**Kick-off: transporter for tunnel test articles**

Our wind tunnel group loses days whenever a test article is craned from the build-up hall to the tunnel. We need an omnidirectional heavy load transporter. It must move lengthwise, sideways and round on the spot, then raise the article into place. We will build one, for our own experiments.

- **Load:** 10,890 kg, with a proof load of 133.5 kN. Lift 610 mm in under 6 minutes.
- **Article:** up to 0.95 m wide, hung low between the machine's sides. Its mountings are fixed, 2,915 mm apart. The front strut is 206 mm wide and takes four M20 bolts a side, 92 mm apart, 2,075 and 2,130 mm above the floor at the lowest position. The rear tongue is 76 mm thick and takes six M12 bolts 72 mm apart, at 1,665 and 1,773 mm.
- **Route:** indoor concrete, ramps of 5%, joints stepping 2.5 mm. At least 0.4 m/s on the level. The doorway is 2.7 m wide and 3.2 m high, and the parking bay is 4.8 m long.
- **Duty:** two moves a week, 200 m each, on 48 V batteries.
- **Mass:** under 5.5 t empty, for the hall crane.
- **Control:** one person on foot, by radio, with provision for a wired control. If power fails, machine and load must stay where they are, on the ramp too.
- **Towing:** our tug must be able to pull it dead, from either end or side. Its flat tongue is 140 mm wide and 25 mm thick.
- **Safety:** turning shafts within reach are guarded to ISO 13857.
- **Cost:** parts and materials under 180,000 euros. Our own hours are not charged.

The work goes to our steel fabrication shop. It stocks no rolled I-sections in steel, and its deburring tumbler takes nothing over 300 mm.

# The design

## What the load and the floor ask

The payload weighs 106.8 kN. For the machine I use 47 kN, from adding up its bodies; my first estimate was only 4.2 t, or 41 kN. Laden, it weighs 154 kN. The pods' skirts add 0.5 kN, too little to change these sums.

- Rolling, at about 2.3%: 3.5 kN.
- Ramp: 0.05 × 154 = 7.7 kN more, so 11.2 kN in all.
- Lift at proof load: (133.5 + 9) / 2 = 71 kN a side, with 9 kN of moving frame.

## Keeping the middle free

The article hangs between the sides, so the base is two long beams joined only at their ends by crossmembers that dip under the load.

| Question | Chosen | Rejected, and why |
|---|---|---|
| What carries the load | Four swivelling casters; sprung pods only drive | Eight pods carrying everything: 154 / 8 = 19.2 kN each, but two 900 kg wheels bear 17.7 |
| Steering | A pod's two wheel motors turn against each other | A steering motor on each pod: eight more drives to pay for |
| Power to the pods | ±105° of steering and a cable chain | Endless steering: eight slip rings, with no direction gained |
| Lift | Four self-locking screw jacks | Hydraulic lifting cylinders: need holding valves and levelling |
| Lift drive | One motor a side, kept in step by encoders | One motor and a cross shaft: it would cross the article's bay |
| Batteries | Cabinets behind one end | On the outer sides: 2 × (1,107 + 250) = 2,714 mm, too wide for the door |

The beams are open ladders of two 101.6 × 304.8 × 7.9 mm tubes. Plating both faces with 6.35 mm sheet would add about 250 kg and close off the pods. At proof load a jack presses with about 38 kN, 526 mm from the nearest caster. That gives 20 kN m, or 23 MPa in the two tubes, and about 1 mm of sag, which the lift's shafts can follow.

## Grip that doesn't depend on the payload

Two springs press each pod down with 2 × 2.1 kN. With the pods' own weight, the drive wheels bear 43 kN, laden or empty. At a friction of 0.5 they grip with 21 kN.

Each wheel has a 500 W gearmotor giving 109 N m, and 200 N m for seconds. Sixteen give 16 × 109 / 0.127 = 13.7 kN steadily and 25 kN at peak. At 37.5 rpm the 254 mm wheel runs at 0.5 m/s. With 293 mm between the wheels, a pod steers with 250 N m.

Both wheels stand in a rocker that tilts ±3°, so they share the load over a joint. The middle of the tread lies over the outer axle bearing, so the wheel's upright load hardly bends the axle.

Where the slope changes by 5%, a pod must move 0.05 × 1,460 × 2,032 / 3,492 = 42 mm. It has 56 up and 55 down. Four ball guides hold it both ways, so its two housings share the side thrust.

The casters take the other 111 kN. Each has four discs, so a disc bears 6.9 kN of its 11.8 kN rating when all four casters share.

## Lifting, and staying up

On each side a 1.5 kW motor drives two 24:1 jacks of 12 mm lead through a 7:1 gearbox. At 250 rpm the lift rises 2.1 mm/s. From rest the jacks pass only 12%, so rated torque starts 78 kN against 71. The drive allows 117 kN for half a second, and trips at 92.5 kN once running.

Steel posts of 76.2 mm guide the frame through bronze bushes in aluminium sleeves, so the jacks needn't take side loads. The lift beams are welded from plate, since the shop stocks no rolled I-section. The rear load hangs 391 mm beyond the jack: 33.4 kN × 0.391 m gives about 29 MPa beside the bolt holes.

The rear cross bar works harder. It carries 26 kN m, which is about 170 MPa at its bolt holes if the welded bosses are ignored.

## Getting the article in

At the front, two arms close on the strut. Their horns butt together, so the arms work as an arch, and a bolted tie holds their legs. With the tie craned off, hand-pumped cylinders swing the arms out 25°. A cylinder gives at least 3.9 kN m; an arm of about 60 kg needs under 0.5. For a job done twice a week, hand pumps save a power pack.

## Making one

With one machine to build, nothing justifies a mould or a casting pattern. Saw, laser, brake and lathe do nearly everything, and seats that must be true are cut after welding, or on the pods' decks in plate that is only tacked later. Long edges are broken by hand, because only small pieces fit the tumbler.

| Pieces | Material | Process | What it asks of the shape |
|---|---|---|---|
| Ladders, crossmembers, arms, tie | S355 tube | Sawn, welded | Straight cuts and mitres; bosses or sleeves where large bolts enter |
| Hangers, lift beams, lugs | S355 plate | Laser, welded | Flat outlines |
| Pod housings, sliders | S235 | Laser, bent | One thickness, room for bends |
| Turntables | S355 | Laser, milled after welding | Ring seat and encoder bore in one set-up |
| Axle hubs, wheel sleeves | C45 | Turned | Round shoulders |
| Axles | 42CrMo4 | Turned, keyways milled | Round steps |
| Posts | Hardened shaft steel | Sawn, tapped | Soft ends |
| Guide sleeves | 6061-T6 | Milled, bored | Bored from both ends |
| Cabinets, hoods | DC01 | Laser, bent | Open corners |
| Pod skirts | DC01 | Laser, bent in halves, welded | Eight flats |

Gearmotors, jacks, slewing rings, ball guides, wheels, cylinders and electrics are bought. So are the four loose chocks for towing, which the model doesn't show. Shims at posts, housings, rockers and casters take up what welding distorts.

## Power, cables and guards

Each cabinet holds four 12 V, 55 Ah lead-acid batteries: heavy, but cheap and enough for this duty. A wireway on each beam feeds the pods, and a hanging loop takes up their travel. Two hoses run from each pump to its cylinder. A spare lead for a wired control hangs on the rear gallows.

The lift's shafts turn at 250 rpm within arm's reach. Fixed tubes cover the long ones, hoods the couplings and short ones, and caps the free worm ends.

The housings alone would leave the drive axles in reach: through eight outer windows of 168 × 140 mm, through the 216 mm gaps between the housings, at both ends of each row, and from below, since they stop 75 mm above the floor. So an eight-sided skirt of 1.5 mm sheet rides with each pod, from just under its deck to 18 mm above the floor. It can't go much lower: where the slope changes, the floor comes 0.05 × 248 = 12.4 mm nearer to its corners, and a joint adds 2.5. Through the slot that stays, the axles are still in reach from below.

## Assembly and service

1. Weld and paint the base; bolt on the hangers.
2. Build each pod on the bench, its skirt last, raise it with its springs, then shim its housings.
3. Fit casters, posts, jacks, shafts and guards, then the wireways.
4. Lower the lift beams over the posts; add arms, tie and rear frame.
5. Fit the cabinets, their batteries and covers, then the control box.

Pod electronics are reached from above. A gearmotor comes out only with the machine jacked up by 420 mm, so that the pod's skirt can drop clear of the wheels. The hanging pod brings the skirt's four screws into the housings' windows.

## Check against the brief

| Target | Verdict |
|---|---|
| 10,890 kg, proof 133.5 kN | Frame sized for it: about 170 MPa in the rear cross bar, where S355 yields at 355; proof test to be done. Missed by the casters until their discs are changed |
| 610 mm in 6 min | Met: about 4.9 min |
| Article 0.95 m wide | Met: 1,067 mm between the inner pod studs, and about 1,010 between the crossmember's corner plates at the rear mounting |
| Fixed mountings | Hole patterns match, 2,915 mm apart. The fit isn't shown: the rear hangers leave 101.6 − 2 × 12.7 = 76.2 mm for a tongue of 76, and the jaws 206 for a strut of 206, with nothing for tolerances. Both need wider gaps with shims, which the model lacks |
| All directions | To be tested laden. Swinging the casters takes an estimated 11 to 17 kN on top of 3.5, close to the 21 kN of grip, so a turn starts with a sideways creep |
| 0.4 m/s | Met: 0.5 |
| 5% ramp | Met with casters trailing: 11.2 of 13.7 kN. Missed if they must first swing on the ramp: 22 to 28 kN against 21 of grip. By its tilt sensor and the last direction driven, the controller must refuse a start that swings them there, except straight back down, at 3.5 + 17 − 7.7 = 12.8 kN. A tow can swing the casters while it is off, so after each switch-on it must ask for its first start on the level, or straight down the ramp |
| 2.5 mm joints | To be tested: about 10 kN on top of 3.5 at a creep, within peak thrust. Missed at a creep on the ramp: 3.5 + 7.7 + 10 = 21.2 kN against 21 of grip. Joints there must be filled flush, which the wind tunnel group has still to be asked |
| Door and bay | Met: 2,424 wide, 2,887 high lowered, 4,321 long |
| Under 5.5 t | To be weighed: 4.3 to 4.9 t |
| 48 V, 200 m moves | Met: even all uphill, a move takes 11.2 kN × 200 m / 0.69 = 3.2 MJ with the drives' losses, and a lift 1.0, against 19 MJ stored |
| Radio and wired control | Met: radio fitted, lead provided |
| Holds without power | Met: brakes hold 16 × 80 / 0.127 N = 10 kN against 7.7, and 12 with the gears' friction; jacks self-lock |
| Towing | Met empty at the sides and the far end, but laden only with stronger discs: eight sockets with 31 mm pockets, and a nut under each spring raises the wheels. To be tried at the cabinet end, where the tongue must reach 340 mm in between the cabinets. Raised wheels don't brake, so four chocks go with the machine, one to be set on the downhill side of each caster before a nut is turned. The tug's brake must be checked for 7.7 kN on the ramp |
| ISO 13857 | Lift shafts: gaps of 2 to 4 mm, to be gauged. Pods: the skirts close the sides, with gaps of 1 to 2 mm at the top, to be gauged. Missed under the skirts: a slot of 12 to 20 mm asks for 120 mm to a turning shaft, and the wheel nuts lie about 90 mm in. Over a crest the slot opens to 18 + 12.4 = 30 mm, which asks for 850. A flexible edge must keep the slot down to 8 mm, there too, as 20 mm is then enough. What edge bears both the ramp and a push has to be worked out and tried |
| 180,000 euros | Not costed: the bought parts must be priced before release. Served by shared drive and steering motors, passive casters, hand pumps and lead-acid batteries |

Two more weak spots. If an uneven floor left two diagonal casters with everything, a disc would bear 13.9 kN, over its rating, and 154 / 8 = 19.2 kN when towed laden with the drive wheels raised. Four discs on one axle never share quite evenly, so they must be rated for 2,500 kg, or 24.5 kN, and the forks and swivel bearings checked for 4 × 19.2 = 77 kN; a wider tread would need wider forks. And at 4.3 t the springs would lift the empty machine off its casters. The spring seats can only add force, so it must be weighed, and ballasted to 4.9 t if lighter, before its first drive. Even then it would rise off them over a crest: there the pods stand about 27 mm higher on average, so the springs press 16 × 24.5 × 27 N = 10.6 kN harder, and the wheels bear 54 kN against 48. Softer springs have to be worked out.

## Axles in reach, discs over their rating

The model that follows still has discs of 1,200 kg, in forks and swivels not yet checked for 77 kN, and no flexible edge under the skirts. These two misses hold up its release, as do the springs, the mountings' gaps and shims, and the pricing of the bought parts. The ramp lock isn't in the model either, and must work before the first laden climb.

design.py (build123d, millimetres) builds the pieces and their assembly, and ends with product, the parts list, where each made piece names the folder of its shop programs. Its other words: bodies: what moves as one, the first standing still; joins: how the copies of a body hold; joints: a tree, each at 0 in the pose drawn; stops: copies that meet at the end of a range; loops: pins that close a linkage; couples: gears, screws, belts and cables; rolls: how it runs on the floor; springs: their two ends; cables: drawn only; order: each copy with the way it comes from, and how far; show: about six seconds of the product at work; along: threaded on before the wire is fixed; carries: the load of its use; yearly: how many are made in a year; spec: the ratings, loads, sizes and flows of such a product; drives: what moves each axis; tools: tool points with their payload. Part 1 of 6:

FILE: design.py
"""Omnidirectional heavy load transporter: eight twin-wheel drive pods, four trailing casters and a four-jack lift.

X runs across the machine, Y along it with the cabinets at -Y, Z up. The origin lies on the floor under the middle.
"""

from math import asin, atan2, cos, degrees, hypot, radians, sin, tan

from build123d import *


# ---------------------------------------------------------------- stock and standards
GA16, GA14, GA12, GA11 = 1.52, 1.9, 2.66, 3.04
T3_16, T1_4, T3_8, T1_2, T5_8, T3_4, T1 = 4.76, 6.35, 9.53, 12.7, 15.88, 19.05, 25.4
PITCH = {3: 0.5, 4: 0.7, 5: 0.8, 6: 1, 8: 1.25, 10: 1.5, 12: 1.75, 16: 2, 20: 2.5, 24: 3}
CLEAR = {3: 3.4, 4: 4.5, 5: 5.5, 6: 6.6, 8: 9, 10: 11, 12: 13.5, 16: 17.5, 20: 22}
HEX = {5: (8, 3.5, 4.7), 6: (10, 4, 5.2), 8: (13, 5.3, 6.8), 10: (16, 6.4, 8.4), 12: (18, 7.5, 10.8), 16: (24, 10, 14.8), 20: (30, 12.5, 18),
       24: (36, 15, 17)}  # flats, head, nut
CAP = {3: (5.5, 2.5), 4: (7, 3), 5: (8.5, 4), 6: (10, 5), 8: (13, 6), 10: (16, 8), 12: (18, 10), 16: (24, 14)}  # head, key
WASHER = {12: (13, 24, 2.5), 16: (17, 30, 3), 20: (21, 37, 3), 24: (25, 44, 4)}
CLINCH = {3: (4.2, 6.3, 1.5), 4: (5.4, 7.9, 2)}  # self-clinching nuts: hole, body, height
KEY, KEY_SUNK, KEY_HUB = (32, 8, 7), 4, 3.3  # DIN 6885 A for a shaft of 25: length, width, height
LINE_KEY, LINE_KEY_SUNK, LINE_KEY_AT = (31.75, 6.35, 6.35), 3.5, 23  # ANSI B17.1 for a shaft of 1 1/4 inch
KEY_TIGHT = 0.02  # keyways in shafts are P9
X, Y, Z = Vector(1, 0, 0), Vector(0, 1, 0), Vector(0, 0, 1)
SIDES = (1, -1)
HOUSING_TIGHT, SHAFT_TIGHT = 0.02, 0.015  # interference at the seats of bearings: N7 and m5
DOWEL_TIGHT, GRIND_STOCK = 0.02, 0.2  # holes for m6 dowels are reamed this much under; left on a diameter for grinding
BOSSES = {12: (25.4, 19, 22.5, 32), 16: (38.1, 25, 35, 45)}  # tapped bosses welded flush into tube walls: head, length, hole, countersink

# ---------------------------------------------------------------- base; tubes are (width, height, wall)
BEAM_X, BEAM_L, BEAM_W, BEAM_Z = 840, 3810, 533.4, 482
RAIL = (101.6, 304.8, 7.938)
CROSS = (152.4, 152.4, 7.938)
STUB = (RAIL[0], RAIL[1] - CROSS[1], RAIL[2])
RUNG = (152.4, 101.6, 4.763)
BEAM_TOP = BEAM_Z + RAIL[1]
RAIL_X, RAIL_L, RUNG_L = (BEAM_W - RAIL[0]) / 2, BEAM_L - 2 * CROSS[0], BEAM_W - 2 * RAIL[0]
END_Y = (BEAM_L - CROSS[0]) / 2
POD_PITCH = 572
POD_YS = [(k - 1.5) * POD_PITCH for k in range(4)]
RUNG_YS = [*POD_YS, -1540, 1540, -END_Y, END_Y]
SLOPE, DROP_Z, DROP_HALF = 29, 372, 233  # centre line of the dropped crossmembers
SLOPE_L = (BEAM_X - BEAM_W / 2 - DROP_HALF) / cos(radians(SLOPE))
KNEE, KNEE_DROP = 279.4, 14
PAD, SOCKET, SOCKET_BOLTS = (292, 210), (280, 204), (232, 160)
RIB, RIB_PITCH, CAP_H = (222, 50), 158, 45
SIDE_SOCKET_YS, SIDE_SOCKET_Z, END_SOCKET_Z = (-1593, 0, 1593), 588, 412
CASTER_X, CASTER_Y, CASTER_PAD = 795, 1670, (470, 300)

# ---------------------------------------------------------------- posts and jacks
POST_Y, POST_D, POST_L, POST_LEAD, POST_HOLE = 1694, 76.2, 1245, 0.7, (10, 1145)
PEDESTAL, PEDESTAL_BOLT_YS = (510, 422), (-190, -110, 110, 190)
PEDESTAL_SHIM = (66, 120)  # one under each corner, chosen in thickness at assembly to set the post plumb
PEDESTAL_Z = BEAM_TOP + GA16
PEDESTAL_TOP = PEDESTAL_Z + T1_2
# The socket's bore has room for what welding shrinks. Two bolts draw the post against one side of it.
POST_SOCKET_D, POST_SOCKET_L, POST_PLAY, POST_BOLT_ZS = 88.9, 298, 1, (92, 220)
GUSSET_L, GUSSET_H, GUSSET_TOE = 206, 255, 12
MAST, MAST_L, MAST_BOLT, MAST_FOOT = (101.6, 101.6, 4.76), 250, (17, 40), 114
MAST_SPACER = (19.05, 3.175, 92)
JACK_Y, JACK_PLATE, JACK_PLATE_OFF = 2 * POD_PITCH, (480, 500), 43
JACK_Z = BEAM_TOP + T5_8
JACK_BOLTS, JACK_D, JACK_H, STEM_D, STEM_L, SCREW_D = (184, 100), 150, 132, 66, 650, 50
JACK_HEAD_D, JACK_HEAD_Z, JACK_PCD = 160, 191, 125
WORM_X, WORM_Z, WORM_END, WORM_BOSS_D, SHAFT_D = -46, 57.15, 190, 56, 31.75
STROKE, OVERTRAVEL, JACK_DEG_PER_MM, JACK_COLLAR = 610, 3, 720, (58, 15)  # hard stops lie just past the limit switches
TRUNK_HOLE, TRUNK_AT, TRUNK_D, CLIP_AT, CLIP_ARM, LEAD_D = 44, (130, 160), 24, (70, 176), 11, 14
MOTOR_Y, MOTOR_PLATE, MOTOR_BOLTS, GEAR_END, GEAR_HALF = 530, (480, 230), (100, 184), 170, 72
GEAR_FOOT = (130, MOTOR_BOLTS[1] + 30)
MOTOR_LEAD_Z, MOTOR_CLIP_X = 125, -30
SHAFT_GAP, COUPLING_D, COUPLING_L, COUPLING_SLEEVE, SET_SCREW_AT = 4, 50, 84, (83, 48), 33
LONG_SHAFT_L = JACK_Y + MOTOR_Y - WORM_END - GEAR_END - 2 * SHAFT_GAP
SHORT_SHAFT_L = JACK_Y - MOTOR_Y - WORM_END - GEAR_END - 2 * SHAFT_GAP
PILLOW_Y, PILLOW_BOLTS, PILLOW_SHIM = POD_YS[1], 127, (180, 70)
PILLOW_H = T5_8 + WORM_Z - T1
PILLOW_COVERS = (72, 50, 36)  # diameter, width over both, hole

# ---------------------------------------------------------------- guards of the line shafts
# Tubes cover the long shaft, hoods the couplings and the short shaft, and caps the worms' free ends. Their gaps keep to ISO 13857, table 4.
GUARD_W, GUARD_GAP, GUARD_PLAY, GUARD_LAP = 94, 2, 1, 3  # inside a hood; to a bought unit; round an end wall; past an end wall
GUARD_H = WORM_Z + GUARD_W / 2
GUARD_FLANGES, GUARD_SCREWS, GUARD_SCREW_AT, GUARD_TAPPED = 146, 124, 140, 13  # a hood's screws stand this far from a jack's or gearbox's middle
GUARD_TUBE, GUARD_TUBE_PLAY, GUARD_TUBE_PROUD = (44.45, 1.587, 568), 0.4, 5
GUARD_FOOT_L, GUARD_FOOT_H, GUARD_FOOT_R, GUARD_FOOT_SCREWS, GUARD_FOOT_SCREW_AT = 27, 18, 30, 74, 17
GUARD_TUBE_AT, JACK_WALL_AT = 28, 88  # from the pillow block's middle, and from a jack's
GUARD_FOOT_AT, GUARD_WALL_AT = GUARD_TUBE_AT + GUARD_TUBE_PROUD, GUARD_TUBE_AT + GUARD_TUBE[2] - GUARD_TUBE_PROUD - GA11
JACK_TO_PILLOW, GEAR_TO_PILLOW, GEAR_TO_JACK = JACK_Y + PILLOW_Y, MOTOR_Y - PILLOW_Y, JACK_Y - MOTOR_Y
WORM_CAP, WORM_CAP_AT, WORM_CAP_TIGHT = (58, 115), 80, 0.04
DROP_X, DROP_LOOP_Z, DROP_NOTCH = -108, 720, 32  # a pod's cable drops past the short shaft, through a notch in its hood's flange

# ---------------------------------------------------------------- pod housings
HANGER_H, HANGER_FROM, HANGER_TO, HANGER_BOLT_Z = 153, 150, 1260, 70
HANGER_SCREW = (16, 35, 33.6, 10)  # ISO 10642, flush in the inner hangers: thread, length, head, key
TONGUE, TONGUE_GAP, HOUSING_BOLT_Y, HOUSING_BOLT_ZS = (320, 157), (210, 140), 135, (345, 386)
# Two ribs behind each tongue reach in under the rail, and take a second row of bolts there
HANGER_RIB_Y, HANGER_RIB_DEEP, HANGER_RIB_NECK, HANGER_RIB_TOE, HANGER_RIB_X = 158.5, 25.4, 32, (16, 20), 200
HOUSING_W, HOUSING_DEEP, HOUSING_Z, HOUSING_H = 356, 46, 75, 403
HANGER_X = BEAM_W / 2 + T1_2
HOUSING_SHIM = (TONGUE[0] - 10, 70)  # chosen in thickness at assembly to set the guides parallel
HOUSING_X = HANGER_X + GA16
WINDOW, WINDOW_CORNER = (168, 140), 18
COVER, COVER_BOLTS, HOUSING_STUD_L = (200, 190), (176, 166), 40  # the inner housings hang on studs, and have their windows covered
HOUSING_LIP = (12.7, 320)
GUIDE_Y, GUIDE_Z, GUIDE_H, CARRIAGE_BOLTS = 132, 225, 45, 40
# Each pod runs on four ball guides of size 30, which hold it both ways, so that its two housings share the thrust
# The housings are bolted to the carriages last, and shimmed to suit. Their webs give to what is left: 0.3 out of line costs 1 kN of a carriage's 38.
GUIDE_RAIL, GUIDE_RAIL_Z, GUIDE_RAIL_PITCH, GUIDE_WAIST = (240, 28, 26), 235, 80, (20, 10, 15)
CARRIAGE, CARRIAGE_CLEAR, GUIDE_PLAY, GUIDE_TAPPED = (97.4, 60), 6, 0.05, 12
SLIDER_W, SLIDER_DEEP, SLIDER_Z = 330, 43, 110
SLIDER_X = HOUSING_X - GUIDE_H
CLEAT_BOLT_X, CLEAT_BOLT_YS = 211, (-140, 0, 140)

# ---------------------------------------------------------------- inside a pod
DECK_Z, DECK_L, DECK_HOLE, EAR_R = 378, 472, 184, 42
DECK_TOP = DECK_Z + T1_2
# A skirt between the sliders keeps hands off the axles from the sides, but not yet from below. Where the slope changes at a joint, the floor comes 15 nearer to its foot.
POD_SKIRT, POD_SKIRT_HALF, POD_SKIRT_SCREW_ZS = (18, DECK_Z - 1), SLIDER_X - T1_4, (310, 340)
POD_SKIRT_NOTCH = (SLIDER_X - SLIDER_DEEP - 2, DECK_Z - T1_2 - 1)  # clears the sliders' cleats
BUFFER, BUFFER_AT, BUFFER_STUD, DROOP = (40, 35), (212, 118), (8, 10), 55
RISE = BEAM_Z - DECK_TOP - BUFFER[1]
# Each spring gives 2.1 kN at 24.5 N/mm, so the drive wheels bear 43 kN of the empty machine's 47. The threaded seats are set once, to even out the pods.
SPRING_AT, SPRING_BAR_Z, SPRING_BAR_W = (100, POD_PITCH / 2), 700, 101.6
SPRING_D, SPRING_WIRE, SPRING_COILS, SPRING_FREE = 66, 9.525, 19, 390
SEAT_T, SEAT_BOSS, SEAT_BORE, SEAT_THREAD, SEAT_PITCH, SEAT_ADJUST = 6, 45, 22, 35, 1.5, 25
SEAT_NUT, SEAT_END, SEAT_FLATS = (52, 8), (32, 12), 27  # locknut KM7; the plain end, for a spanner of 27
SEAT_L = round(T1_2 + SEAT_NUT[1] + SEAT_ADJUST + 1) + SEAT_END[1]
SPRING_Z = DECK_TOP + SEAT_T
SPRING_FITTED = SPRING_BAR_Z - SPRING_Z
ROD_D, ROD_L, ROD_THREAD, ROD_TOP, ROD_TAPPED, TOMMY_D = 38.1, 210, 16, 19, 24, 10
RING_D, RING_RACE, RING_BORE, RING_H, RING_STEP = 360, 304, 244, 40, 4
RING_OUTER_PCD, RING_INNER_PCD, RING_SCREWS, SUNK_D = 334, 274, 6, 26.9
RING_SEAT, RING_SEAT_IN, PILOT_PLAY = 2, 296, 0.1
RING_Z = DECK_Z + RING_SEAT - RING_H
TABLE_T, TABLE_OPENING, TABLE_CORNER, TABLE_WEB, WEB_ANGLE = 15.5, (208, 172), 43, 26, 50
TABLE_TOP = RING_Z - RING_STEP
TABLE_Z = TABLE_TOP - TABLE_T
STEER, STOP_R, STOP_D, STOP_L, SECTOR_R = 105, 195, 25.4, 62, 205
PILLAR_D, PILLAR_L, PILLAR_PITCH = 15.875, 100, 110
DRUM_D, DRUM_WALL, DRUM_H, LID_HOLE, LID_HOLE_AT = 177.8, 3.175, 55, 32, (32, -36)
LID_Z = TABLE_Z + T3_4 + PILLAR_L
LID_TOP = LID_Z + GA11
CHAIN_W, CHAIN_H, CHAIN_PITCH, CHAIN_R, CHAIN_CORE_D = 20, 30, 20, 55, 7  # the cores bend at 7.9 diameters
CHAIN_IN = (DRUM_D + CHAIN_W + 1) / 2
CHAIN_OUT = CHAIN_IN + 2 * CHAIN_R
CHAIN_FIXED, CHAIN_BEND, CHAIN_MOVING = 250, 305, 225  # degrees round the pod
CHAIN_TOP, CHAIN_END = DECK_TOP + CHAIN_H, (7, 16, 14)
TRAY_R, TRAY_H = CHAIN_OUT + CHAIN_W / 2 + 1, CHAIN_H
BRIDGE_W, BRIDGE_H, BRIDGE_LAP, BRIDGE_BOLTS, PLUG_OFF, PLUG_OUTLET = 50, 150, 19, 28, 150, (45, 32)
BRIDGE_TOP = DECK_TOP + BRIDGE_H
SPINDLE_D, SPINDLE_PILOT, SPINDLE_THREAD, SPINDLE_SEAT, SPOT_FACE = 19.05, 12, 10, 15, (22, 0.5)
SPINDLE_Z = TABLE_Z + T3_4 - SPOT_FACE[1]
ENCODER_D, ENCODER_BOLTS, ENCODER_SHAFT = 58, 74, (22, 42)
DRIVE, DRIVE_Y, DRIVE_BOLTS, DRIVE_SOCKET_H = (123, 83, 25), 55, 113, 7
POWER_PLUG, SIGNAL_PLUG, BOARD_PLUG, SUPPLY_PLUG = (38, -26), (19, -26), (38, 8), (-20, 20)
BRAKE_PLUGS, LINK_PLUG = ((27, 14), (-27, 14)), (0, -15)
POD_BOARD, POD_BOARD_Y, POD_BOARD_BOLTS, STANDOFF_D, STANDOFF_L, BOARD_T = (84, 44), -84, 74, 4.2, 8, 1.6
HOOD, HOOD_FOOT, HOOD_BOLTS = (94, 48, 42), 15, 112
WHEEL_D, TREAD_W, CORE_D, RIM_BORE, CORE_WEB = 254, 63.5, 216, 198, 14
CORE_HUB_D, CORE_HOLE, CORE_HOLE_PCD = 60, 24, 130
AXLE_Z = WHEEL_D / 2
MOTOR_OFF, WHEEL_MOTOR_D, GEARBOX_GAP, RING_GEAR_D, RING_GEAR_W, RING_GEAR_AT = 42, 80, 4, 100, 16, 20
# Both wheels stand in a rocker that pivots fore and aft at axle height, so they share the load over a step of 15.
ROCK, ROCKER_IN, ROCKER_LOW, ROCK_STOP_D, ROCK_STOP_Z = 3, 91, 40, 12, 50
ROCKER_BUSH, ROCKER_FLANGE, ROCKER_THREAD, ROCKER_LEG = (20, 23, 15), (30, 1.5), 16, (100, 34)
ROCKER_OUT = ROCKER_IN + T5_8
ROCKER_SHIM, ROCKER_PLAY = (20.3, 36, GA11), 0.25  # one at each pivot, chosen from 0 to 6 thick to suit the welded fork and rocker
ROCKER_LEG_Y = ROCKER_OUT + ROCKER_SHIM[2] + ROCKER_PLAY + ROCKER_FLANGE[1]
PIVOT_SHOULDER, ROCK_STOP_L = 25, 35
# stations along the wheel axle, from the steering axis
CHEEK_IN, HUB_IN, HUB_OUT, TREAD_IN, WEB_IN, WEB_OUT, AXLE_IN, AXLE_OUT = 96, 99, 150, 115, 153, 191, 30, 220
CHEEK_OUT = CHEEK_IN + T1_2
CHEEK_FOOT, CHEEK_R = 45, 62
HUB_D, HUB_FLANGE_D, HUB_FLANGE_T, HUB_PCD = 74, 110, 10, 90
AXLE_D, AXLE_COLLAR, AXLE_THREAD, KEY_ATS = 25, 36, 20, (62, 170)
B6206 = (30, 62, 16)  # bore, outside, width
AXLE_BEARING_ATS = (HUB_IN + 3, HUB_OUT - B6206[2])

# ---------------------------------------------------------------- casters
CASTER_D, CASTER_CORE_D, CASTER_RIM_BORE, TRAIL = 304.8, 254, 232, 76
CASTER_DISH = 196
CASTER_WEB, CASTER_HUB = 16, (112, 42)
CASTER_POSES = ((1, -1, 17), (-1, -1, 4), (1, 1, -12), (-1, 1, 10))  # side, end, swivel angle
PAIR_X, DISC_PITCH, YOKE_Z, YOKE_FROM, YOKE_TO = 76, 67, 318, -52, 90
PAIR_W = 2 * PAIR_X - T3_8
LEG_X = PAIR_X + PAIR_W / 2 + GA16  # with room for a shim, chosen in thickness to suit the welded fork
LEG_R, LEG_LEAN, YOKE_OVER, APRON_H = 50, 20, 5, 36
LEG_OUT, LEG_H = LEG_X + T5_8, YOKE_Z - CASTER_D / 2
LEG_Y = TRAIL - LEG_H * tan(radians(LEG_LEAN))  # where a leg's centre line meets the yoke
CASTER_AXLE_D, CASTER_AXLE_L, CASTER_AXLE_HOLE = 24, 360, 24.5
B3208, B32012 = (40, 80, 30.2), (60, 95, 23)
SLEEVE_BORE, INSERT_D, CIRCLIP_D, CIRCLIP_T = 32, 66, 83.5, 2.5  # DIN 472 80 x 2.5
KINGPIN_FLANGE, KINGPIN_SPIGOT, KINGPIN_THREAD, KINGPIN_TOP = 88, 50, 55, 444
SWIVEL_ZS, SWIVEL_D, SWIVEL_FLANGE, SWIVEL_FLANGE_T, SWIVEL_PCD = (360, 405), 140, 226, 19, 190
YOKE_TOP, SWIVEL_TOP = YOKE_Z + T1, BEAM_Z - T1

# ---------------------------------------------------------------- lift frame
# The lift beams are welded from plate in the sizes of a rolled W8 section
LIFT_Z, LIFT_W, SLEEVE_BACK, SLEEVE_FACE = 1107, 203.2, 85, 50
LIFT_TOP, LIFT_MID = LIFT_Z + LIFT_W, LIFT_Z + LIFT_W / 2
LIFT_L = 2 * (POST_Y - SLEEVE_BACK - GA16 - T1_2)
SLEEVE_SHIM = (LIFT_W, 50)  # one at each row of screws, chosen in thickness at assembly to set the sleeve true to its post
SLEEVE_D, SLEEVE_H, SLEEVE_FILLET, SLEEVE_BOLTS = 127, 210, 11, (164, 63.5)
BUSH_D, BUSH_L, BUSH_PLAY, BUSH_FLANGE_D, BUSH_FLANGE_T, BUSH_TIGHT = 89, 60, 0.6, 98, 4, 0.09
PIN_D, PIN_L, PIN_TIGHT, PIN_HOLE = 25, 101.6, 0.04, 25.4
CLEVIS_PLATE, CLEVIS_BOLTS, CLEVIS_W, CLEVIS_PIN_Z, CLEVIS_PLAY = (140, 127), (100, 90), 64, 1056, 0.5
JACK_FLANGE_T, JACK_NECK_D, JACK_NECK_TOP = 25, 70, 95
ARM_Y, ARM, ARM_X, ARM_ANGLE = -1380, (139.7, 101.6, 9.525), 845, 40
PIVOT_Z, LEG_Z, KNEE_Z, JAW_Z, JAW_X, ARM_OPEN = 1390, 1426, 1692, 2230, 103, 25
JAW, JAW_FOOT, JAW_HOLES, HORN, HORN_Z = (152, 270), 2050, (92, (25, 80)), (63.5, 50.8), 2270  # holes, horn and top of the jaw
BEND_X = ARM_X - (JAW_Z - KNEE_Z) / tan(radians(ARM_ANGLE))
ARM_BASE, ARM_BASE_BOLTS, ARM_LUG_W, ARM_LUG_R, ARM_LUG_Y, SKIRT_H = (230, 300), (150, 220), 150, 32, 8, 64
ARM_BASE_TOP = LIFT_TOP + T3_4
RAM_FOOT, RAM_HEAD, RAM_PIN_D, RAM_D = (691, 1297), (588, 1667), 20, 63
RAM_L = hypot(RAM_FOOT[0] - RAM_HEAD[0], RAM_FOOT[1] - RAM_HEAD[1])
RAM_OPEN_HEAD = Vector(ARM_X, PIVOT_Z) + Vector(RAM_HEAD[0] - ARM_X, RAM_HEAD[1] - PIVOT_Z).rotate(Axis.Z, -ARM_OPEN)
RAM_OUT = (RAM_OPEN_HEAD - Vector(RAM_FOOT)).length - RAM_L
RAM_BORE, RAM_ROD_D, RAM_GLAND, RAM_PISTON, RAM_NUT, RAM_PORTS = 50, 28, 278, 56, (36, 12), (66, 292)
ARM_GUSSET_X, ARM_GUSSET_Z, JAW_GUSSET_Z = 558, 1636, 2090
TIE, TIE_Z, TIE_Y, TIE_FLANGE, TIE_BOLTS, TIE_COVER = (101.6, 101.6, 9.525), 1545, -1829, (160, 204), (76, 156), (150, 64)
LEG_SLEEVE = (23.812, 36, 24)  # bar, tapped depth, hole: welded through an arm's leg to take a bolt of the tie
TIE_END_Y = ARM_Y - ARM[1] / 2 - T3_4
TIE_HALF = ARM_X - (TIE_END_Y - TIE_Y)
LUG, LUG_HOLE, LUG_X = (86, 46, 22), 19, 735  # foot, height of the eye, its radius
PUMP_Y, PUMP_L, PUMP_BOLTS, LEVER_AT, LEVER_L, LEVER_SWING = -1088, 800, (146, (170, 700)), (104, 178), 665, 40
PUMP_PORTS, VALVE_AT, PUMP_HANDLE = (32, 75), (28, 100), (400, 560, 160)
FAR_Y, UPRIGHT, UPRIGHT_TOP, BRACE, BRACE_Y, BRACE_ANGLE = 1535, (101.6, 101.6, 6.35), 1983, (76.2, 76.2, 4.76), 1250, 30
FOOT, FOOT_Y, FOOT_BOLTS = (LIFT_W, 430), 1380, (156, (-190, 60))
FOOT_TOP = LIFT_TOP + T1_2
UPRIGHT_BOLT_Z, UPRIGHT_BOLTS = 1820, 36
GALLOWS_Z, GALLOWS_X, GALLOWS_END, GALLOWS_WEB = 2496, 500, 100, 330
GALLOWS_TOP = GALLOWS_Z + BEAM_X - GALLOWS_X
HANG_PLATE, HANG_Z, HANG_PITCH = (171, 330), 2545, 38
BAR, BAR_Z, BAR_L = (101.6, 203.2, 6.35), 1917, 1570
STRAP_X, STRAP_R, STRAP_PIN_HOLE, STRAP_BOLT_XS, STRAP_BOLT_Z, MID_BOLT_XS = 622, 44, 20.5, (660, 713, 766), 66, (-80, 0, 80)
STRAP_SHIM = (140, 36)  # one under each row of a strap's bolts, chosen in thickness so that the fork just slides over its sleeve
UPRIGHT_SLEEVE = (34.925, UPRIGHT[1] + 2 * GA11, 35)  # bar, length, hole: welded through an upright, for the fork to be clamped on
FORK_BOLT = (20, 180, 52)  # ISO 4014, with its plain shank in both straps: thread, length, threaded length
MID_PLATE, DROP_PLATE_H, DROP_LAP, DROP_HOLE_ZS, BAR_PAD, BAR_PAD_X = 194, 174, 24, (24, 132), (80, 76), 207
HOOK_X, HOOK_D, HOOK_R, HOOK_L, HOOK_TIP = -90, 15.875, 55, 470, 60

# ---------------------------------------------------------------- thickness under the screw heads of bought units
JACK_FOOT_T, JACK_HEAD_T, GEAR_FOOT_T, PILLOW_FOOT_T, PUMP_FOOT_T, CHARGER_FOOT_T = 16, 19, 14, 17, 8, 17
TETHER_T, CHAIN_WALL, BUSBAR_FOOT_T, VENT_T, SCREEN_T, CLIP_T = 1.5, 3, 6, 3, 6, 2

# ---------------------------------------------------------------- wireways, cabinets, control box
DUCT_L, DUCT_X, DUCT_W, DUCT_H, DUCT_LIP, DUCT_BACK_L = 2690, -277, 105, 155, 25, 2400
DUCT_BOLT, DUCT_SCREW_YS, BRANCH_X, BRANCH_W = (225, 1000), (-1150, -400, 400, 1150), 10, 80
SHELF_X, SHELF_Y, MID_BRANCH, LOUVRE_PITCH = -85, 930, (20, 210), 35
BUSBAR, GLAND = (44, 2200, 30), (40, 20)
MOTOR_LEAD_YS = {s: s * MOTOR_Y - GEAR_HALF - CLIP_T - LEAD_D / 2 for s in SIDES}
DROP_YS = [y - PLUG_OFF * y / abs(y) for y in POD_YS]
DROP_NOTCH_AT = DROP_YS[-1] - MOTOR_Y
CABINET, CABINET_Y, CABINET_Z, DOOR_DEEP, SHELL_FRONT, SHELL_INSET = (609.6, 250, 406.4), -2320, 477, 22, 4, 5  # a door clears its box by 3 a side
DOOR_SCREW_X, DOOR_SCREW_Y, KNOB_Z, KEEPER = 200, 14, 47, (26, 60)
SILL, SILL_T = (590, 12), 7.94
PANEL, PANEL_Z, PANEL_XS, PANEL_BOLTS = (388, 126), 316, {1: -12, -1: -49}, (372, 110)
GAUGE, GAUGE_X, LAMP_X, LAMP_ZS, LAMP_D = (66, 62), -93, -161, (-37.5, -12.5, 12.5, 37.5), 8
LAMP_SCREWS = 26
BEACON_AT, BEACON_D, PORT_AT, PORT_D, SPARE_HOLES = (-30, 26), 22, (2, 3), 28, ((-255, 44), (-255, 93))
PANEL_BOARD, PANEL_BOARD_HOLES, PANEL_PLUG = (34, 112), ((10, 51), (-10, -51)), (9, -25)
ISOLATOR_AT, ISOLATOR_D = (233, 68), 50
VENT, VENT_AT, VENT_BOLTS = (92, 70), (81, 65), (80, 58)
CHARGER, CHARGER_AT, CHARGER_BOLTS, CHARGER_FLANGE, CHARGER_BASE_T = (172, 215, 80), (186, 132), (156, 195), 184, 11
CHARGER_BAY, CHARGER_EAR, CHARGER_END, CHARGER_FIN, CHARGER_FIN_PITCH = (140, 42), 18, 36, (26, 4), 13
CHARGER_RIB_XS, CHARGER_RIB, CHARGER_STUD_XS, CHARGER_STEP = (-62, -14, 18), (18, 12), (-48, -38, -28), (6, 29)
INLET, INLET_AT, INLET_WELL = (23, 31, 18), (55, 59), (17, 24.5, 15)  # mains inlet IEC 60320 C14, upright
BATTERY, BATTERY_XS, BATTERY_Y, POLE_Y = (138, 229, 208), (-222.5, -84.3, 84.3, 222.5), 125.8, 75
HOLD_DOWN, TIE_ROD_Y, SPACER, CHARGER_LEAD_Y = (25.4, 3.175, 580), 230, (30, 140), 200
CABINET_GEAR = {"Fuse": (-184, 345), "Signal module": (-184, 288), "Contactor": (-75, 320), "Converter": (44, 320), "Brake relay": (147, 320),
                "Terminal block": (229, 300)}
OUTLET, OUTLET_PITCH, OUTLET_Z = (50, 6), 62, 386  # slots high in the back wall let heat and battery gas out
GROMMET_D, SMALL_GROMMET_D, GROMMET_XS, GROMMET_Z = 32, 18, (-60, 60), 240
BRACKET_ZS, BRACKET_TAB, BRACKET_EAR, BRACKET_NOTCH, BRACKET_HOLE_AT = (13, 403, 431), 240, 125, (33, 66, 345), (80, 50)
BRACKET_BOLT_X, BRACKET_BOLT_ZS, TAB_BOLT_X, TAB_BOLT_ZS, EAR_BOLT_AT = 200, (43, 119), 262, (40, 373), (172, 391)
BRACKET_L = -BEAM_L / 2 - CABINET_Y - CABINET[1]
CONTROL, CONTROL_AT = (609.6, 203, 508), (1190, 1505, 895)
STAND, STAND_YS, STAND_Z, STAND_CAP, STAND_BOLTS = (50.8, 50.8, 3.175), (1300, 1710), 705, (60, 120), 90
STAND_X = BEAM_X + BEAM_W / 2 + STAND[0] / 2
STAND_RAIL, STAND_RAIL_ZS = (25.4, 3.175, STAND_YS[1] - STAND_YS[0] - STAND[0]), (735, 785)
SCREEN, SCREEN_AT, SCREEN_BOLTS, STOP_AT = (200, 140), (20, 280), 184, (150, 135)
HINGE_D, HINGE_L, HINGE_ZS, DOOR_OPEN, LATCH_AT = 12, 60, (70, 440), 176, (272, 254)
LATCH_RAMP = (6, 2, 26)  # width, depth and length of the cam's lead-in
LATCH_GRIP, LATCH_CAM, LATCH_SQUARE, LATCH_TURN, LATCH_KEEPER, GASKET = 18, (19, 40, 4), 7, 90, (42, 24), (12, 3)
HINGE_AT = (-CONTROL[0] / 2 - HINGE_D / 2 - 1, DOOR_DEEP)
ELBOW_YS, ELBOW_Z, ELBOW_D, ELBOW_BORE, ELBOW_OUT, ELBOW_R, ELBOW_DROP = (135, 178), 45, 24, 12, 8, 30, 75
ANTENNA_AT, ANTENNA = (190, 150), (80, 14)
CONTROL_GEAR = {"Motion controller": (-150, 400), "Safety relay": (40, 400), "Radio receiver": (190, 400)}
# bought electrical units: width, height, depth, with a screw at each end of the foot
UNITS = {"Fuse": (110, 40, 45), "Contactor": (100, 90, 75), "Converter": (130, 100, 55), "Motion controller": (200, 110, 80),
         "Safety relay": (70, 100, 110), "Radio receiver": (130, 110, 50), "Signal module": (110, 50, 40), "Brake relay": (70, 90, 70),
         "Terminal block": (90, 70, 45)}
UNIT_FOOT, UNIT_EAR = 3, 7
PENDANT_AT, PENDANT_TILT, HANDSET_AT = (-714, -DUCT_L / 2 - GA14, 919), -33, (655, 1240, JACK_Z + DUCT_H + GA14)
PENDANT_BOX, PENDANT_LID, PENDANT_CAP, PENDANT_SCREWS, PENDANT_GLAND = (96, 140, 84), 22, (104, 8, 90), (80, 84), (22, 14, 20, 36)
PENDANT_KEY, PENDANT_KEY_YS = (28, 31, 6), (28, -4)
HANDSET, HANDSET_LOW, HANDSET_STEP, HANDSET_CHIN, HANDSET_RIM = (200, 110, 62), 52, (-45, -25), (30, 34), (7, 4)
HANDSET_STICK_X, HANDSET_STOP_X, HANDSET_KEY_AT = -70, 56, (4, 30)


# ================================================================ sketches and features that many pieces share
def polar(r, angle):
    return (r * cos(radians(angle)), r * sin(radians(angle)))


def corners(w, h):
    return [(a * w / 2, b * h / 2) for a in SIDES for b in SIDES]


def circle_of(d, count, start=0):
    return [polar(d / 2, start + 360 * k / count) for k in range(count)]


def pair(w):
    return [(a * w / 2, 0) for a in SIDES]


def outline(points, plane=Plane.XY):
    """A face through corners (x, y) or (x, y, r): r > 0 rounds the corner, r < 0 chamfers it."""
    spots, runs = [Vector(p[0], p[1]) for p in points], []
    for k, point in enumerate(points):
        here, r = spots[k], point[2] if len(point) > 2 else 0
        back, on = (spots[k - 1] - here).normalized(), (spots[(k + 1) % len(spots)] - here).normalized()
        half = radians(back.get_angle(on)) / 2
        reach = r / tan(half) if r > 0 else -r
        crown = here + (back + on).normalized() * (r / sin(half) - r) if r > 0 else None
        runs.append((here + back * reach, crown, here + on * reach))
    edges = []
    for (start, crown, end), following in zip(runs, runs[1:] + runs[:1]):
        if (end - start).length > 1e-6:
            edges.append(Edge.make_three_point_arc(start, crown, end) if crown else Edge.make_line(start, end))
        if (following[0] - end).length > 1e-6:
            edges.append(Edge.make_line(end, following[0]))
    face = Face(Wire(edges))
    return plane * (face if face.normal_at().Z > 0 else -face)


def half_section(points):
    """The half section of a turned piece from corners (diameter, z), rounded or chamfered as in outline."""
    return outline([(p[0] / 2, *p[1:]) for p in points], Plane.XZ)


def bent_section(points, t):
    """Sheet of thickness t along a centre line with square corners, bent with the brake's inner radius."""
    spots, left, right = [Vector(*p) for p in points], [], []
    r = bend_radius(t)
    ways = [(b - a).normalized() for a, b in zip(spots, spots[1:])]
    for here, before, after in zip(spots, ways[:1] + ways, ways + ways[-1:]):
        turn = round(before.cross(after).Z)
        off = Z.cross(before + after if turn else before) * (t / 2)
        left.append((*list(here + off)[:2], {0: 0, 1: r, -1: r + t}[turn]))
        right.append((*list(here - off)[:2], {0: 0, 1: r + t, -1: r}[turn]))
    return outline(left + right[::-1])


def bend_radius(t):
    return t if t < 6 else 8


def nosed(foot_from, foot_to, eye, r):
    """A lug that stands on y = 0 and ends in a round of radius r about its eye."""
    with BuildSketch() as sketch:
        centre, touch = Vector(*eye), []
        way = 1 if centre.Y > 0 else -1
        for x, sense in ((foot_from, -way), (foot_to, way)):
            out = Vector(x, 0) - centre
            touch.append(centre + Vector(*polar(r, degrees(atan2(out.Y, out.X)) + sense * (90 - degrees(asin(r / out.length))))))
        with BuildLine():
            Polyline(touch[0], (foot_from, 0), (foot_to, 0), touch[1])
            ThreePointArc(touch[1], centre + Y * (way * r), touch[0])
        make_face()
    return sketch.sketch


def holes(d, points, plane=Plane.XY, depth=None):
    """Holes square to a plane: right through, or so deep into the piece behind it."""
    with Locations(*[plane.location * Pos(*p) for p in points]):
        Cylinder(d / 2, depth or 1000, align=(Align.CENTER, Align.CENTER, Align.MAX if depth else Align.CENTER), mode=Mode.SUBTRACT)


def block(x, y, z, mode=Mode.ADD):
    """A block between the given (from, to) along each axis."""
    with Locations((min(x), min(y), min(z))):
        Box(*(abs(b - a) for a, b in (x, y, z)), align=Align.MIN, mode=mode)


def boss(d, length, start=(0, 0, 0), way=Z, mode=Mode.ADD):
    with Locations(Plane(start, z_dir=way).location):
        Cylinder(d / 2, length, align=(Align.CENTER, Align.CENTER, Align.MIN), mode=mode)


def wide(w, middle=0):
    return (middle - w / 2, middle + w / 2)


def flat_plate(size, t, r=0):
    with BuildPart() as plate:
        extrude(outline([(a * size[0] / 2, b * size[1] / 2, r) for a, b in ((1, 1), (-1, 1), (-1, -1), (1, -1))]), t)
    return plate.part


def sawn_tube(section, length, start=0, end=0):
    """Rectangular tube along X from 0, its width along Y, with mitres across the width."""
    w, h, wall = section
    with BuildPart() as tube:
        with BuildSketch(Plane.YZ.offset(-w)):
            RectangleRounded(w, h, 2 * wall)
            RectangleRounded(w - 2 * wall, h - 2 * wall, wall, mode=Mode.SUBTRACT)
        extrude(amount=length + 2 * w)
        split(bisect_by=Plane((0, 0, 0), z_dir=(1, -tan(radians(start)), 0)))
        split(bisect_by=Plane((length, 0, 0), z_dir=(-1, tan(radians(end)), 0)))
    return tube.part


# Every sawn tube: section, length on its centre line, mitres at start and end.
TUBES = {
    "Rail": (RAIL, RAIL_L, 0, 0),
    "Rail stub": (STUB, CROSS[0], 0, 0),
    "End tube": (CROSS, BEAM_W, 0, 0),
    "Rung": (RUNG, RUNG_L, 0, 0),
    "Crossmember middle": (CROSS, 2 * DROP_HALF, SLOPE / 2, -SLOPE / 2),
    "Crossmember slope": (CROSS, SLOPE_L, SLOPE / 2, SLOPE),
    "Mast": (MAST, MAST_L, 0, 0),
    "Arm leg": (ARM, KNEE_Z - LEG_Z, 0, -(90 - ARM_ANGLE) / 2),
    "Arm slope": (ARM, (JAW_Z - KNEE_Z) / sin(radians(ARM_ANGLE)), (90 - ARM_ANGLE) / 2, -ARM_ANGLE / 2),
    "Arm neck": (ARM, BEND_X - JAW_X - T1, ARM_ANGLE / 2, 0),
    "Tie middle": (TIE, 2 * TIE_HALF, 22.5, -22.5),
    "Tie end": (TIE, (TIE_END_Y - TIE_Y) / sin(radians(45)), 22.5, -45),
    "Upright": (UPRIGHT, UPRIGHT_TOP - FOOT_TOP, 0, 0),
    "Gallows post": (UPRIGHT, GALLOWS_Z - FOOT_TOP, 0, -22.5),
    "Gallows slope": (UPRIGHT, (BEAM_X - GALLOWS_X) / cos(radians(45)), 22.5, -22.5),
    "Gallows arm": (UPRIGHT, GALLOWS_X + GALLOWS_END, 22.5, 0),
    "Brace": (BRACE, (FAR_Y - UPRIGHT[0] / 2 - BRACE_Y) / sin(radians(BRACE_ANGLE)), BRACE_ANGLE, BRACE_ANGLE - 90),
    "Cross bar": (BAR, BAR_L, 0, 0),
    "Stand leg": (STAND, CONTROL_AT[2] + SHELL_INSET - T3_8 - STAND_Z, 0, 0),
}


# ================================================================ base
STRAP_HOLES = [(x, s * STRAP_BOLT_Z) for x in STRAP_BOLT_XS for s in SIDES]
MID_HOLES = [(x, s * STRAP_BOLT_Z) for x in MID_BOLT_XS for s in SIDES]
BAR_SPOTS = [(BAR_L / 2 + s * x, z) for s in SIDES for x, z in STRAP_HOLES] + [(BAR_L / 2 + x, z) for x, z in MID_HOLES]
# Where tubes take bolts: the thread, the wall, and the spots on it.
BOSS_SEATS = {
    "Rail": [(12, Plane.XY.offset(RAIL[1] / 2), [(RAIL_L / 2 + s * (POST_Y + y), 0) for s in SIDES for y in PEDESTAL_BOLT_YS if y < 0]),
             (16, Plane.XZ.offset(RAIL[0] / 2), [(RAIL_L / 2 + y, HANGER_BOLT_Z - RAIL[1] / 2) for y in POD_YS]),
             (12, Plane((0, 0, -RAIL[1] / 2), X, -Z), [(RAIL_L / 2 + y + s * HANGER_RIB_Y, HANGER_RIB_X - RAIL_X) for y in POD_YS for s in SIDES])],
    "Rail stub": [(12, Plane.XY.offset(STUB[1] / 2), [(POST_Y + y - RAIL_L / 2, 0) for y in PEDESTAL_BOLT_YS if y > 0])],
    "End tube": [(12, Plane.XZ.offset(CROSS[0] / 2),
                  [(BEAM_W / 2 + s * BRACKET_BOLT_X, CABINET_Z + z - BEAM_Z - CROSS[1] / 2) for s in SIDES for z in BRACKET_BOLT_ZS])],
    "Cross bar": [(12, wall.offset(BAR[0] / 2), BAR_SPOTS) for wall in (Plane.XZ, Plane.XZ.reverse())],
}


def bossed_tube(name):
    with BuildPart() as tube:
        add(sawn_tube(*TUBES[name]))
        for d, wall, spots in BOSS_SEATS[name]:
            with Locations(*[wall.location * Pos(*spot) for spot in spots]):
                CounterSinkHole(BOSSES[d][2] / 2, BOSSES[d][3] / 2, TUBES[name][0][2] + 1, counter_sink_angle=90)
    return tube.part


def tapped_boss(d):
    """Its cone rests in the countersink, and the groove round its head takes the weld."""
    head, length, hole, sunk = BOSSES[d]
    shank = hole - 0.3
    with BuildPart() as piece:
        revolve(half_section([(0, -length), (shank, -length, -1), (shank, (shank - sunk) / 2), (head, (head - sunk) / 2), (head, 0), (0, 0)]))
        holes(d, [(0, 0)])
    return piece.part


def make_small_boss():
    return tapped_boss(12)


def make_large_boss():
    return tapped_boss(16)


def make_rail():
    return bossed_tube("Rail")


def make_rail_stub():
    return bossed_tube("Rail stub")


def make_end_tube():
    return bossed_tube("End tube")


def make_rung():
    with BuildPart() as rung:
        add(sawn_tube(*TUBES["Rung"]))
        holes(6, [(RUNG_L / 2 + TRUNK_D / 2 + CLIP_ARM, 0)], Plane.XY.offset(RUNG[2] - RUNG[1] / 2), RUNG[2])  # for a cable clip
    return rung.part


def make_crossmember_middle():
    return sawn_tube(*TUBES["Crossmember middle"])


def make_crossmember_slope():
    return sawn_tube(*TUBES["Crossmember slope"])


def make_right_knee():
    """Flat bar that lies in the crossmember's slope, bevelled to meet the rail."""
    half = KNEE / 2
    with BuildPart() as knee:
        extrude(outline([(-T1_2, -half), (GUSSET_TOE, -half), (GUSSET_TOE + KNEE, half), (-T1_2, half)]), T1_2 / 2, both=True)
        split(bisect_by=Plane((0, 0, 0), z_dir=(1, 0, tan(radians(SLOPE)))))
    return knee.part


def make_left_knee():
    with BuildPart() as knee:
        add(make_right_knee())
        mirror(about=Plane.XZ, mode=Mode.REPLACE)
    return knee.part


def make_spring_bar():
    with BuildPart() as bar:
        add(flat_plate((RUNG_L, SPRING_BAR_W), T3_4))
        holes(STEM_D + 6, [(0, 0)])
        holes(ROD_THREAD, pair(2 * SPRING_AT[0]))
    return bar.part


def make_caster_pad():
    with BuildPart() as pad:
        add(flat_plate(CASTER_PAD, T1, 12))
        middle = CASTER_X - BEAM_X
        holes(B32012[1] + 5, [(middle, 0)])
        holes(16, [(middle + x, y) for x, y in circle_of(SWIVEL_PCD, 4, 45)])
    return pad.part


def foot_screws(y=0, way=1):
    """The screws of a guard's end wall that stands at y, with its foot pointing the given way."""
    return [(x, y + way * GUARD_FOOT_SCREW_AT) for x, _ in pair(GUARD_FOOT_SCREWS)]


def hood_screws(y=0, way=1):
    """The screws of a hood that runs the given way from a jack or gearbox at y."""
    return [(x, y + way * GUARD_SCREW_AT) for x, _ in pair(GUARD_SCREWS)]

def make_jack_plate():
    guards = foot_screws(JACK_WALL_AT) + hood_screws() + foot_screws(JACK_TO_PILLOW - GUARD_WALL_AT, -1)
    with BuildPart() as plate:
        with Locations((0, -JACK_PLATE_OFF)):
            add(flat_plate(JACK_PLATE, T5_8, 6))
        holes(STEM_D + 6, [(0, 0)])
        holes(16, corners(*JACK_BOLTS))
        holes(TRUNK_HOLE, [(s * TRUNK_AT[0], TRUNK_AT[1]) for s in SIDES])
        holes(6, [(s * x, y) for s in SIDES for x, y in ((DUCT_BOLT[0], DUCT_BOLT[1] - JACK_Y), (CLIP_AT[0] + LEAD_D / 2 + CLIP_ARM, CLIP_AT[1]))])
        holes(6, [(s * (WORM_X + x), -y) for s in SIDES for x, y in guards], Plane.XY.offset(T5_8), GUARD_TAPPED)
    return plate.part


def make_motor_plate():
    with BuildPart() as plate:
        add(flat_plate(MOTOR_PLATE, T5_8, 6))
        holes(12, [(WORM_X + x, y) for x, y in corners(*MOTOR_BOLTS)])
    return plate.part


def make_pillow_shim():
    with BuildPart() as shim:
        add(flat_plate(PILLOW_SHIM, T1, 6))
        add(flat_plate((GUARD_W, 2 * (GUARD_FOOT_AT + GUARD_FOOT_L)), T1, 6))  # seats for the guard tubes' feet
        holes(12, pair(PILLOW_BOLTS))
        holes(6, [spot for s in SIDES for spot in foot_screws(s * GUARD_FOOT_AT, s)], Plane.XY.offset(T1), GUARD_TAPPED)
    return shim.part


def make_socket_pad():
    with BuildPart() as pad:
        add(flat_plate(PAD, T3_4, 6))
        holes(16, corners(*SOCKET_BOLTS))
    return pad.part


def make_socket_base():
    with BuildPart() as base:
        add(flat_plate(SOCKET, T5_8, 6))
        holes(CLEAR[16], corners(*SOCKET_BOLTS))
    return base.part


def make_socket_rib():
    return flat_plate(RIB, T1_2)


def make_socket_cap():
    return flat_plate((RIB_PITCH - T1_2, CAP_H), T3_4)


def make_pedestal_base():
    with BuildPart() as base:
        add(flat_plate(PEDESTAL, T1_2, 6))
        holes(CLEAR[12], [(s * RAIL_X, y) for s in SIDES for y in PEDESTAL_BOLT_YS])
    return base.part


def make_pedestal_shim():
    with BuildPart() as shim:
        add(flat_plate(PEDESTAL_SHIM, GA16, 4))
        holes(CLEAR[12], [(0, s * (PEDESTAL_BOLT_YS[1] - PEDESTAL_BOLT_YS[0]) / 2) for s in SIDES])
    return shim.part


def make_post_socket():
    bore = POST_D + POST_PLAY
    with BuildPart() as socket:
        revolve(half_section([(bore, 0, -1), (POST_SOCKET_D, 0), (POST_SOCKET_D, POST_SOCKET_L), (bore, POST_SOCKET_L, -2)]))
        holes(CLEAR[16], [(0, z) for z in POST_BOLT_ZS], Plane.XZ.offset(POST_SOCKET_D / 2), 10)
    return socket.part


def make_pedestal_gusset():
    with BuildPart() as gusset:
        extrude(outline([(0, 0), (GUSSET_L, 0), (GUSSET_L, GUSSET_TOE), (GUSSET_TOE, GUSSET_H), (0, GUSSET_H)]), T1_2)
    return gusset.part


def make_post():
    """Ground, induction-hardened shafting, ordered with both ends left soft for tapping."""
    with BuildPart() as post:
        revolve(half_section([(0, 0), (POST_D, 0, -POST_LEAD), (POST_D, POST_L, -POST_LEAD), (0, POST_L)]))
        holes(POST_HOLE[0], [(0, POST_HOLE[1])], Plane.XZ)
        holes(16, [(0, z) for z in POST_BOLT_ZS], Plane.XZ.offset(POST_D / 2), 36)
        holes(16, [(0, 0)], Plane.XY.offset(POST_L), 30)  # for a lifting eye
    return post.part


def make_mast_foot():
    with BuildPart() as foot:
        add(flat_plate((MAST_FOOT, MAST_FOOT), T1_2, 12))
        holes(CLEAR[16], [(0, 0)])
    return foot.part


def make_mast():
    with BuildPart() as mast:
        add(sawn_tube(*TUBES["Mast"]))
        holes(CLEAR[12], [(MAST_BOLT[1], MAST_BOLT[0])])
    return mast.part


def make_mast_spacer():
    d, wall, length = MAST_SPACER
    with BuildPart() as spacer:
        boss(d, length)
        holes(d - 2 * wall, [(0, 0)])
    return spacer.part


def line_shaft(length):
    with BuildPart() as shaft:
        boss(SHAFT_D, length)
        with BuildSketch(Plane.XZ.offset(LINE_KEY_SUNK - SHAFT_D / 2)):
            with Locations((0, LINE_KEY_AT), (0, length - LINE_KEY_AT)):
                SlotOverall(LINE_KEY[0], LINE_KEY[1] - KEY_TIGHT, rotation=90)
        extrude(amount=-LINE_KEY[2], mode=Mode.SUBTRACT)
    return shaft.part


def make_long_shaft():
    return line_shaft(LONG_SHAFT_L)


def make_short_shaft():
    return line_shaft(SHORT_SHAFT_L)


# ================================================================ guards of the line shafts
def make_guard_tube():
    d, wall, length = GUARD_TUBE
    with BuildPart() as tube:
        with BuildSketch():
            Circle(d / 2)
            Circle(d / 2 - wall, mode=Mode.SUBTRACT)
        extrude(amount=length)
    return tube.part


WALL_HALF, WALL_H = GUARD_W / 2 - GUARD_PLAY, GUARD_H - GUARD_PLAY
WALL_CORNERS = [(-WALL_HALF, 0), (WALL_HALF, 0), (WALL_HALF, WALL_H, 3), (-WALL_HALF, WALL_H, 3)]


def guard_angle(face, hole, axis_z):
    """An angle that stands across the shaft, with its back in y = 0 and its foot toward +Y."""
    t = GA11
    with BuildPart() as angle:
        extrude(Plane.YZ * bent_section([(t / 2, WALL_H), (t / 2, t / 2), (GUARD_FOOT_L, t / 2)], t), WALL_HALF, both=True)
        extrude(Plane.XZ * face, GUARD_FOOT_L, dir=Y, mode=Mode.INTERSECT)
        holes(hole, [(0, axis_z)], Plane.XZ)
        holes(CLEAR[6], foot_screws())
    return angle.part


def make_guard_foot():
    """Carries a tube's end beside the pillow block."""
    with BuildSketch() as face:
        with Locations((0, GUARD_FOOT_H)):
            Rectangle(2 * WALL_HALF, GUARD_FOOT_H, align=(Align.CENTER, Align.MAX))
            add(nosed(-WALL_HALF, WALL_HALF, (0, PILLOW_H - GUARD_FOOT_H), GUARD_FOOT_R))
    return guard_angle(face.sketch, GUARD_TUBE[0] + GUARD_TUBE_PLAY, PILLOW_H)


def make_guard_wall():
    """Carries a tube's other end, and shuts the hood there."""
    return guard_angle(outline(WALL_CORNERS), GUARD_TUBE[0] + GUARD_TUBE_PLAY, WORM_Z)


def make_jack_wall():
    """Shuts a hood round the boss of a jack's worm."""
    return guard_angle(outline(WALL_CORNERS), WORM_BOSS_D + 2 * GUARD_GAP, WORM_Z)


def make_gearbox_floor():
    """Shuts the gearbox hood from below, where the beam is open. The origin lies in the middle of the gearbox."""
    start, end, half = MOTOR_PLATE[1] / 2, GEAR_TO_PILLOW - GUARD_WALL_AT + GUARD_LAP, GUARD_FLANGES / 2
    with BuildPart() as floor:
        extrude(outline([(-half, start), (half, start), (half, end, 3), (-half, end, 3)]), T1_4)
        holes(6, hood_screws() + foot_screws(GEAR_TO_PILLOW - GUARD_WALL_AT, -1))
    return floor.part


def make_shaft_floor():
    """Shuts the shaft hood from below, as far as the jack plate. It narrows to pass the pod's cable."""
    start, neck, end = MOTOR_PLATE[1] / 2, DROP_NOTCH_AT - DROP_NOTCH / 2, GEAR_TO_JACK - JACK_PLATE_OFF - JACK_PLATE[1] / 2 - GUARD_GAP
    side = [(GUARD_FLANGES / 2, start), (GUARD_FLANGES / 2, neck, 3), (WALL_HALF, neck, 3), (WALL_HALF, end, 3)]
    with BuildPart() as floor:
        extrude(outline(side + [(-x, *rest) for x, *rest in side[::-1]]), T1_4)
        holes(6, hood_screws())
    return floor.part


def guard_hood(start, end):
    """A hat section along Y. The origin lies under the shaft, in the middle of a jack or gearbox."""
    t = GA16
    side = [(GUARD_FLANGES / 2, t / 2), ((GUARD_W + t) / 2, t / 2), ((GUARD_W + t) / 2, GUARD_H + t / 2)]
    with BuildPart() as hood:
        extrude(Plane.XZ.offset(-start) * bent_section(side + [(-x, z) for x, z in side[::-1]], t), end - start, dir=Y)
        holes(CLEAR[6], hood_screws())
    return hood.part


def stepped_hood(end):
    """A hood that begins at the gearbox, cut back over its foot and the heads of its bolts."""
    foot, head = GEAR_FOOT[1] / 2 + GUARD_GAP, HEX[12][0] / cos(radians(30)) + 2 * GUARD_PLAY
    with BuildPart() as hood:
        add(guard_hood(GEAR_HALF + GUARD_GAP, end))
        block(wide(GUARD_FLANGES), (0, foot), (0, GEAR_FOOT_T + GUARD_GAP), Mode.SUBTRACT)
        block(wide(GUARD_FLANGES), wide(head, MOTOR_BOLTS[1] / 2), (0, GEAR_FOOT_T + HEX[12][1] + GUARD_GAP), Mode.SUBTRACT)
    return hood.part


def make_jack_hood():
    return guard_hood(JACK_WALL_AT - GUARD_LAP, JACK_TO_PILLOW - GUARD_WALL_AT + GUARD_LAP)


def make_gearbox_hood():
    return stepped_hood(GEAR_TO_PILLOW - GUARD_WALL_AT + GUARD_LAP)


def make_shaft_hood():
    """Covers the short shaft with both its couplings. Both flanges are notched for the pod's cable, so that it fits either beam."""
    with BuildPart() as hood:
        add(stepped_hood(GEAR_TO_JACK - JACK_WALL_AT + GUARD_LAP))
        block(wide(GUARD_FLANGES), wide(DROP_NOTCH, DROP_NOTCH_AT), (0, bend_radius(GA16) + 1.5 * GA16), Mode.SUBTRACT)
        holes(CLEAR[6], hood_screws(GEAR_TO_JACK, -1))
    return hood.part


# ================================================================ pods
def hanger(start, end):
    """The yellow plate along a rail, with a forked tongue for each housing."""
    pods = [y for y in POD_YS if start < y < end]
    with BuildPart() as plate:
        with BuildSketch():
            add(outline([(start, 0), (end, 0), (end, HANGER_H, 10), (start, HANGER_H, 10)]))
            with Locations(*[(y, 0) for y in pods]):
                Rectangle(*TONGUE, align=(Align.CENTER, Align.MAX))
            with Locations(*[(y, -TONGUE[1]) for y in pods]):
                RectangleRounded(TONGUE_GAP[0], 2 * TONGUE_GAP[1], 30, mode=Mode.SUBTRACT)
        extrude(amount=T1_2)
        holes(CLEAR[16], [(y, HANGER_BOLT_Z) for y in pods])
        holes(12, [(y + s * HOUSING_BOLT_Y, z - BEAM_Z) for y in pods for s in SIDES for z in HOUSING_BOLT_ZS])
    return plate.part


def make_inner_hanger():
    """Its screws are countersunk, so that nothing stands out toward the load."""
    with BuildPart() as plate:
        add(hanger(-HANGER_TO, HANGER_TO))
        with Locations(*[(y, HANGER_BOLT_Z, T1_2) for y in POD_YS]):
            CounterSinkHole(CLEAR[16] / 2, HANGER_SCREW[2] / 2, counter_sink_angle=90)
    return plate.part


def make_outer_hanger():
    return hanger(HANGER_FROM, HANGER_TO)


def make_hanger_rib():
    """Stiffens a prong of the tongue, and carries its moment round the rail's corner to a bolt in the underside."""
    back, foot, neck = BEAM_W / 2, BEAM_Z - TONGUE[1], BEAM_Z - HANGER_RIB_NECK
    edge, (reach, toe) = back - HANGER_RIB_DEEP, HANGER_RIB_TOE
    with BuildPart() as rib:
        extrude(outline([(back, foot), (back, BEAM_Z), (HANGER_RIB_X - reach, BEAM_Z), (HANGER_RIB_X - reach, BEAM_Z - toe), (HANGER_RIB_X + reach, BEAM_Z - toe, 5),
                         (HANGER_RIB_X + reach + 8, neck), (edge, neck, 5), (edge, HOUSING_BOLT_ZS[1]), (back - 10, foot)]), T3_4)
        holes(CLEAR[12], [(HANGER_RIB_X, T3_4 / 2)], Plane.XZ)
    return rib.part


def window_channel(width, deep, z, height):
    """An upright channel with a window: the outer face of its web lies in y = 0, its flanges point to +Y."""
    half, t = (width - T1_4) / 2, T1_4
    with BuildPart() as channel:
        extrude(Plane.XY.offset(z) * bent_section([(-half, deep), (-half, t / 2), (half, t / 2), (half, deep)], t), height)
        with BuildSketch(Plane.XZ) as window:
            with Locations((0, GUIDE_Z)):
                Rectangle(*WINDOW)
            chamfer(window.vertices(), WINDOW_CORNER)
        extrude(amount=-t, mode=Mode.SUBTRACT)
    return channel.part
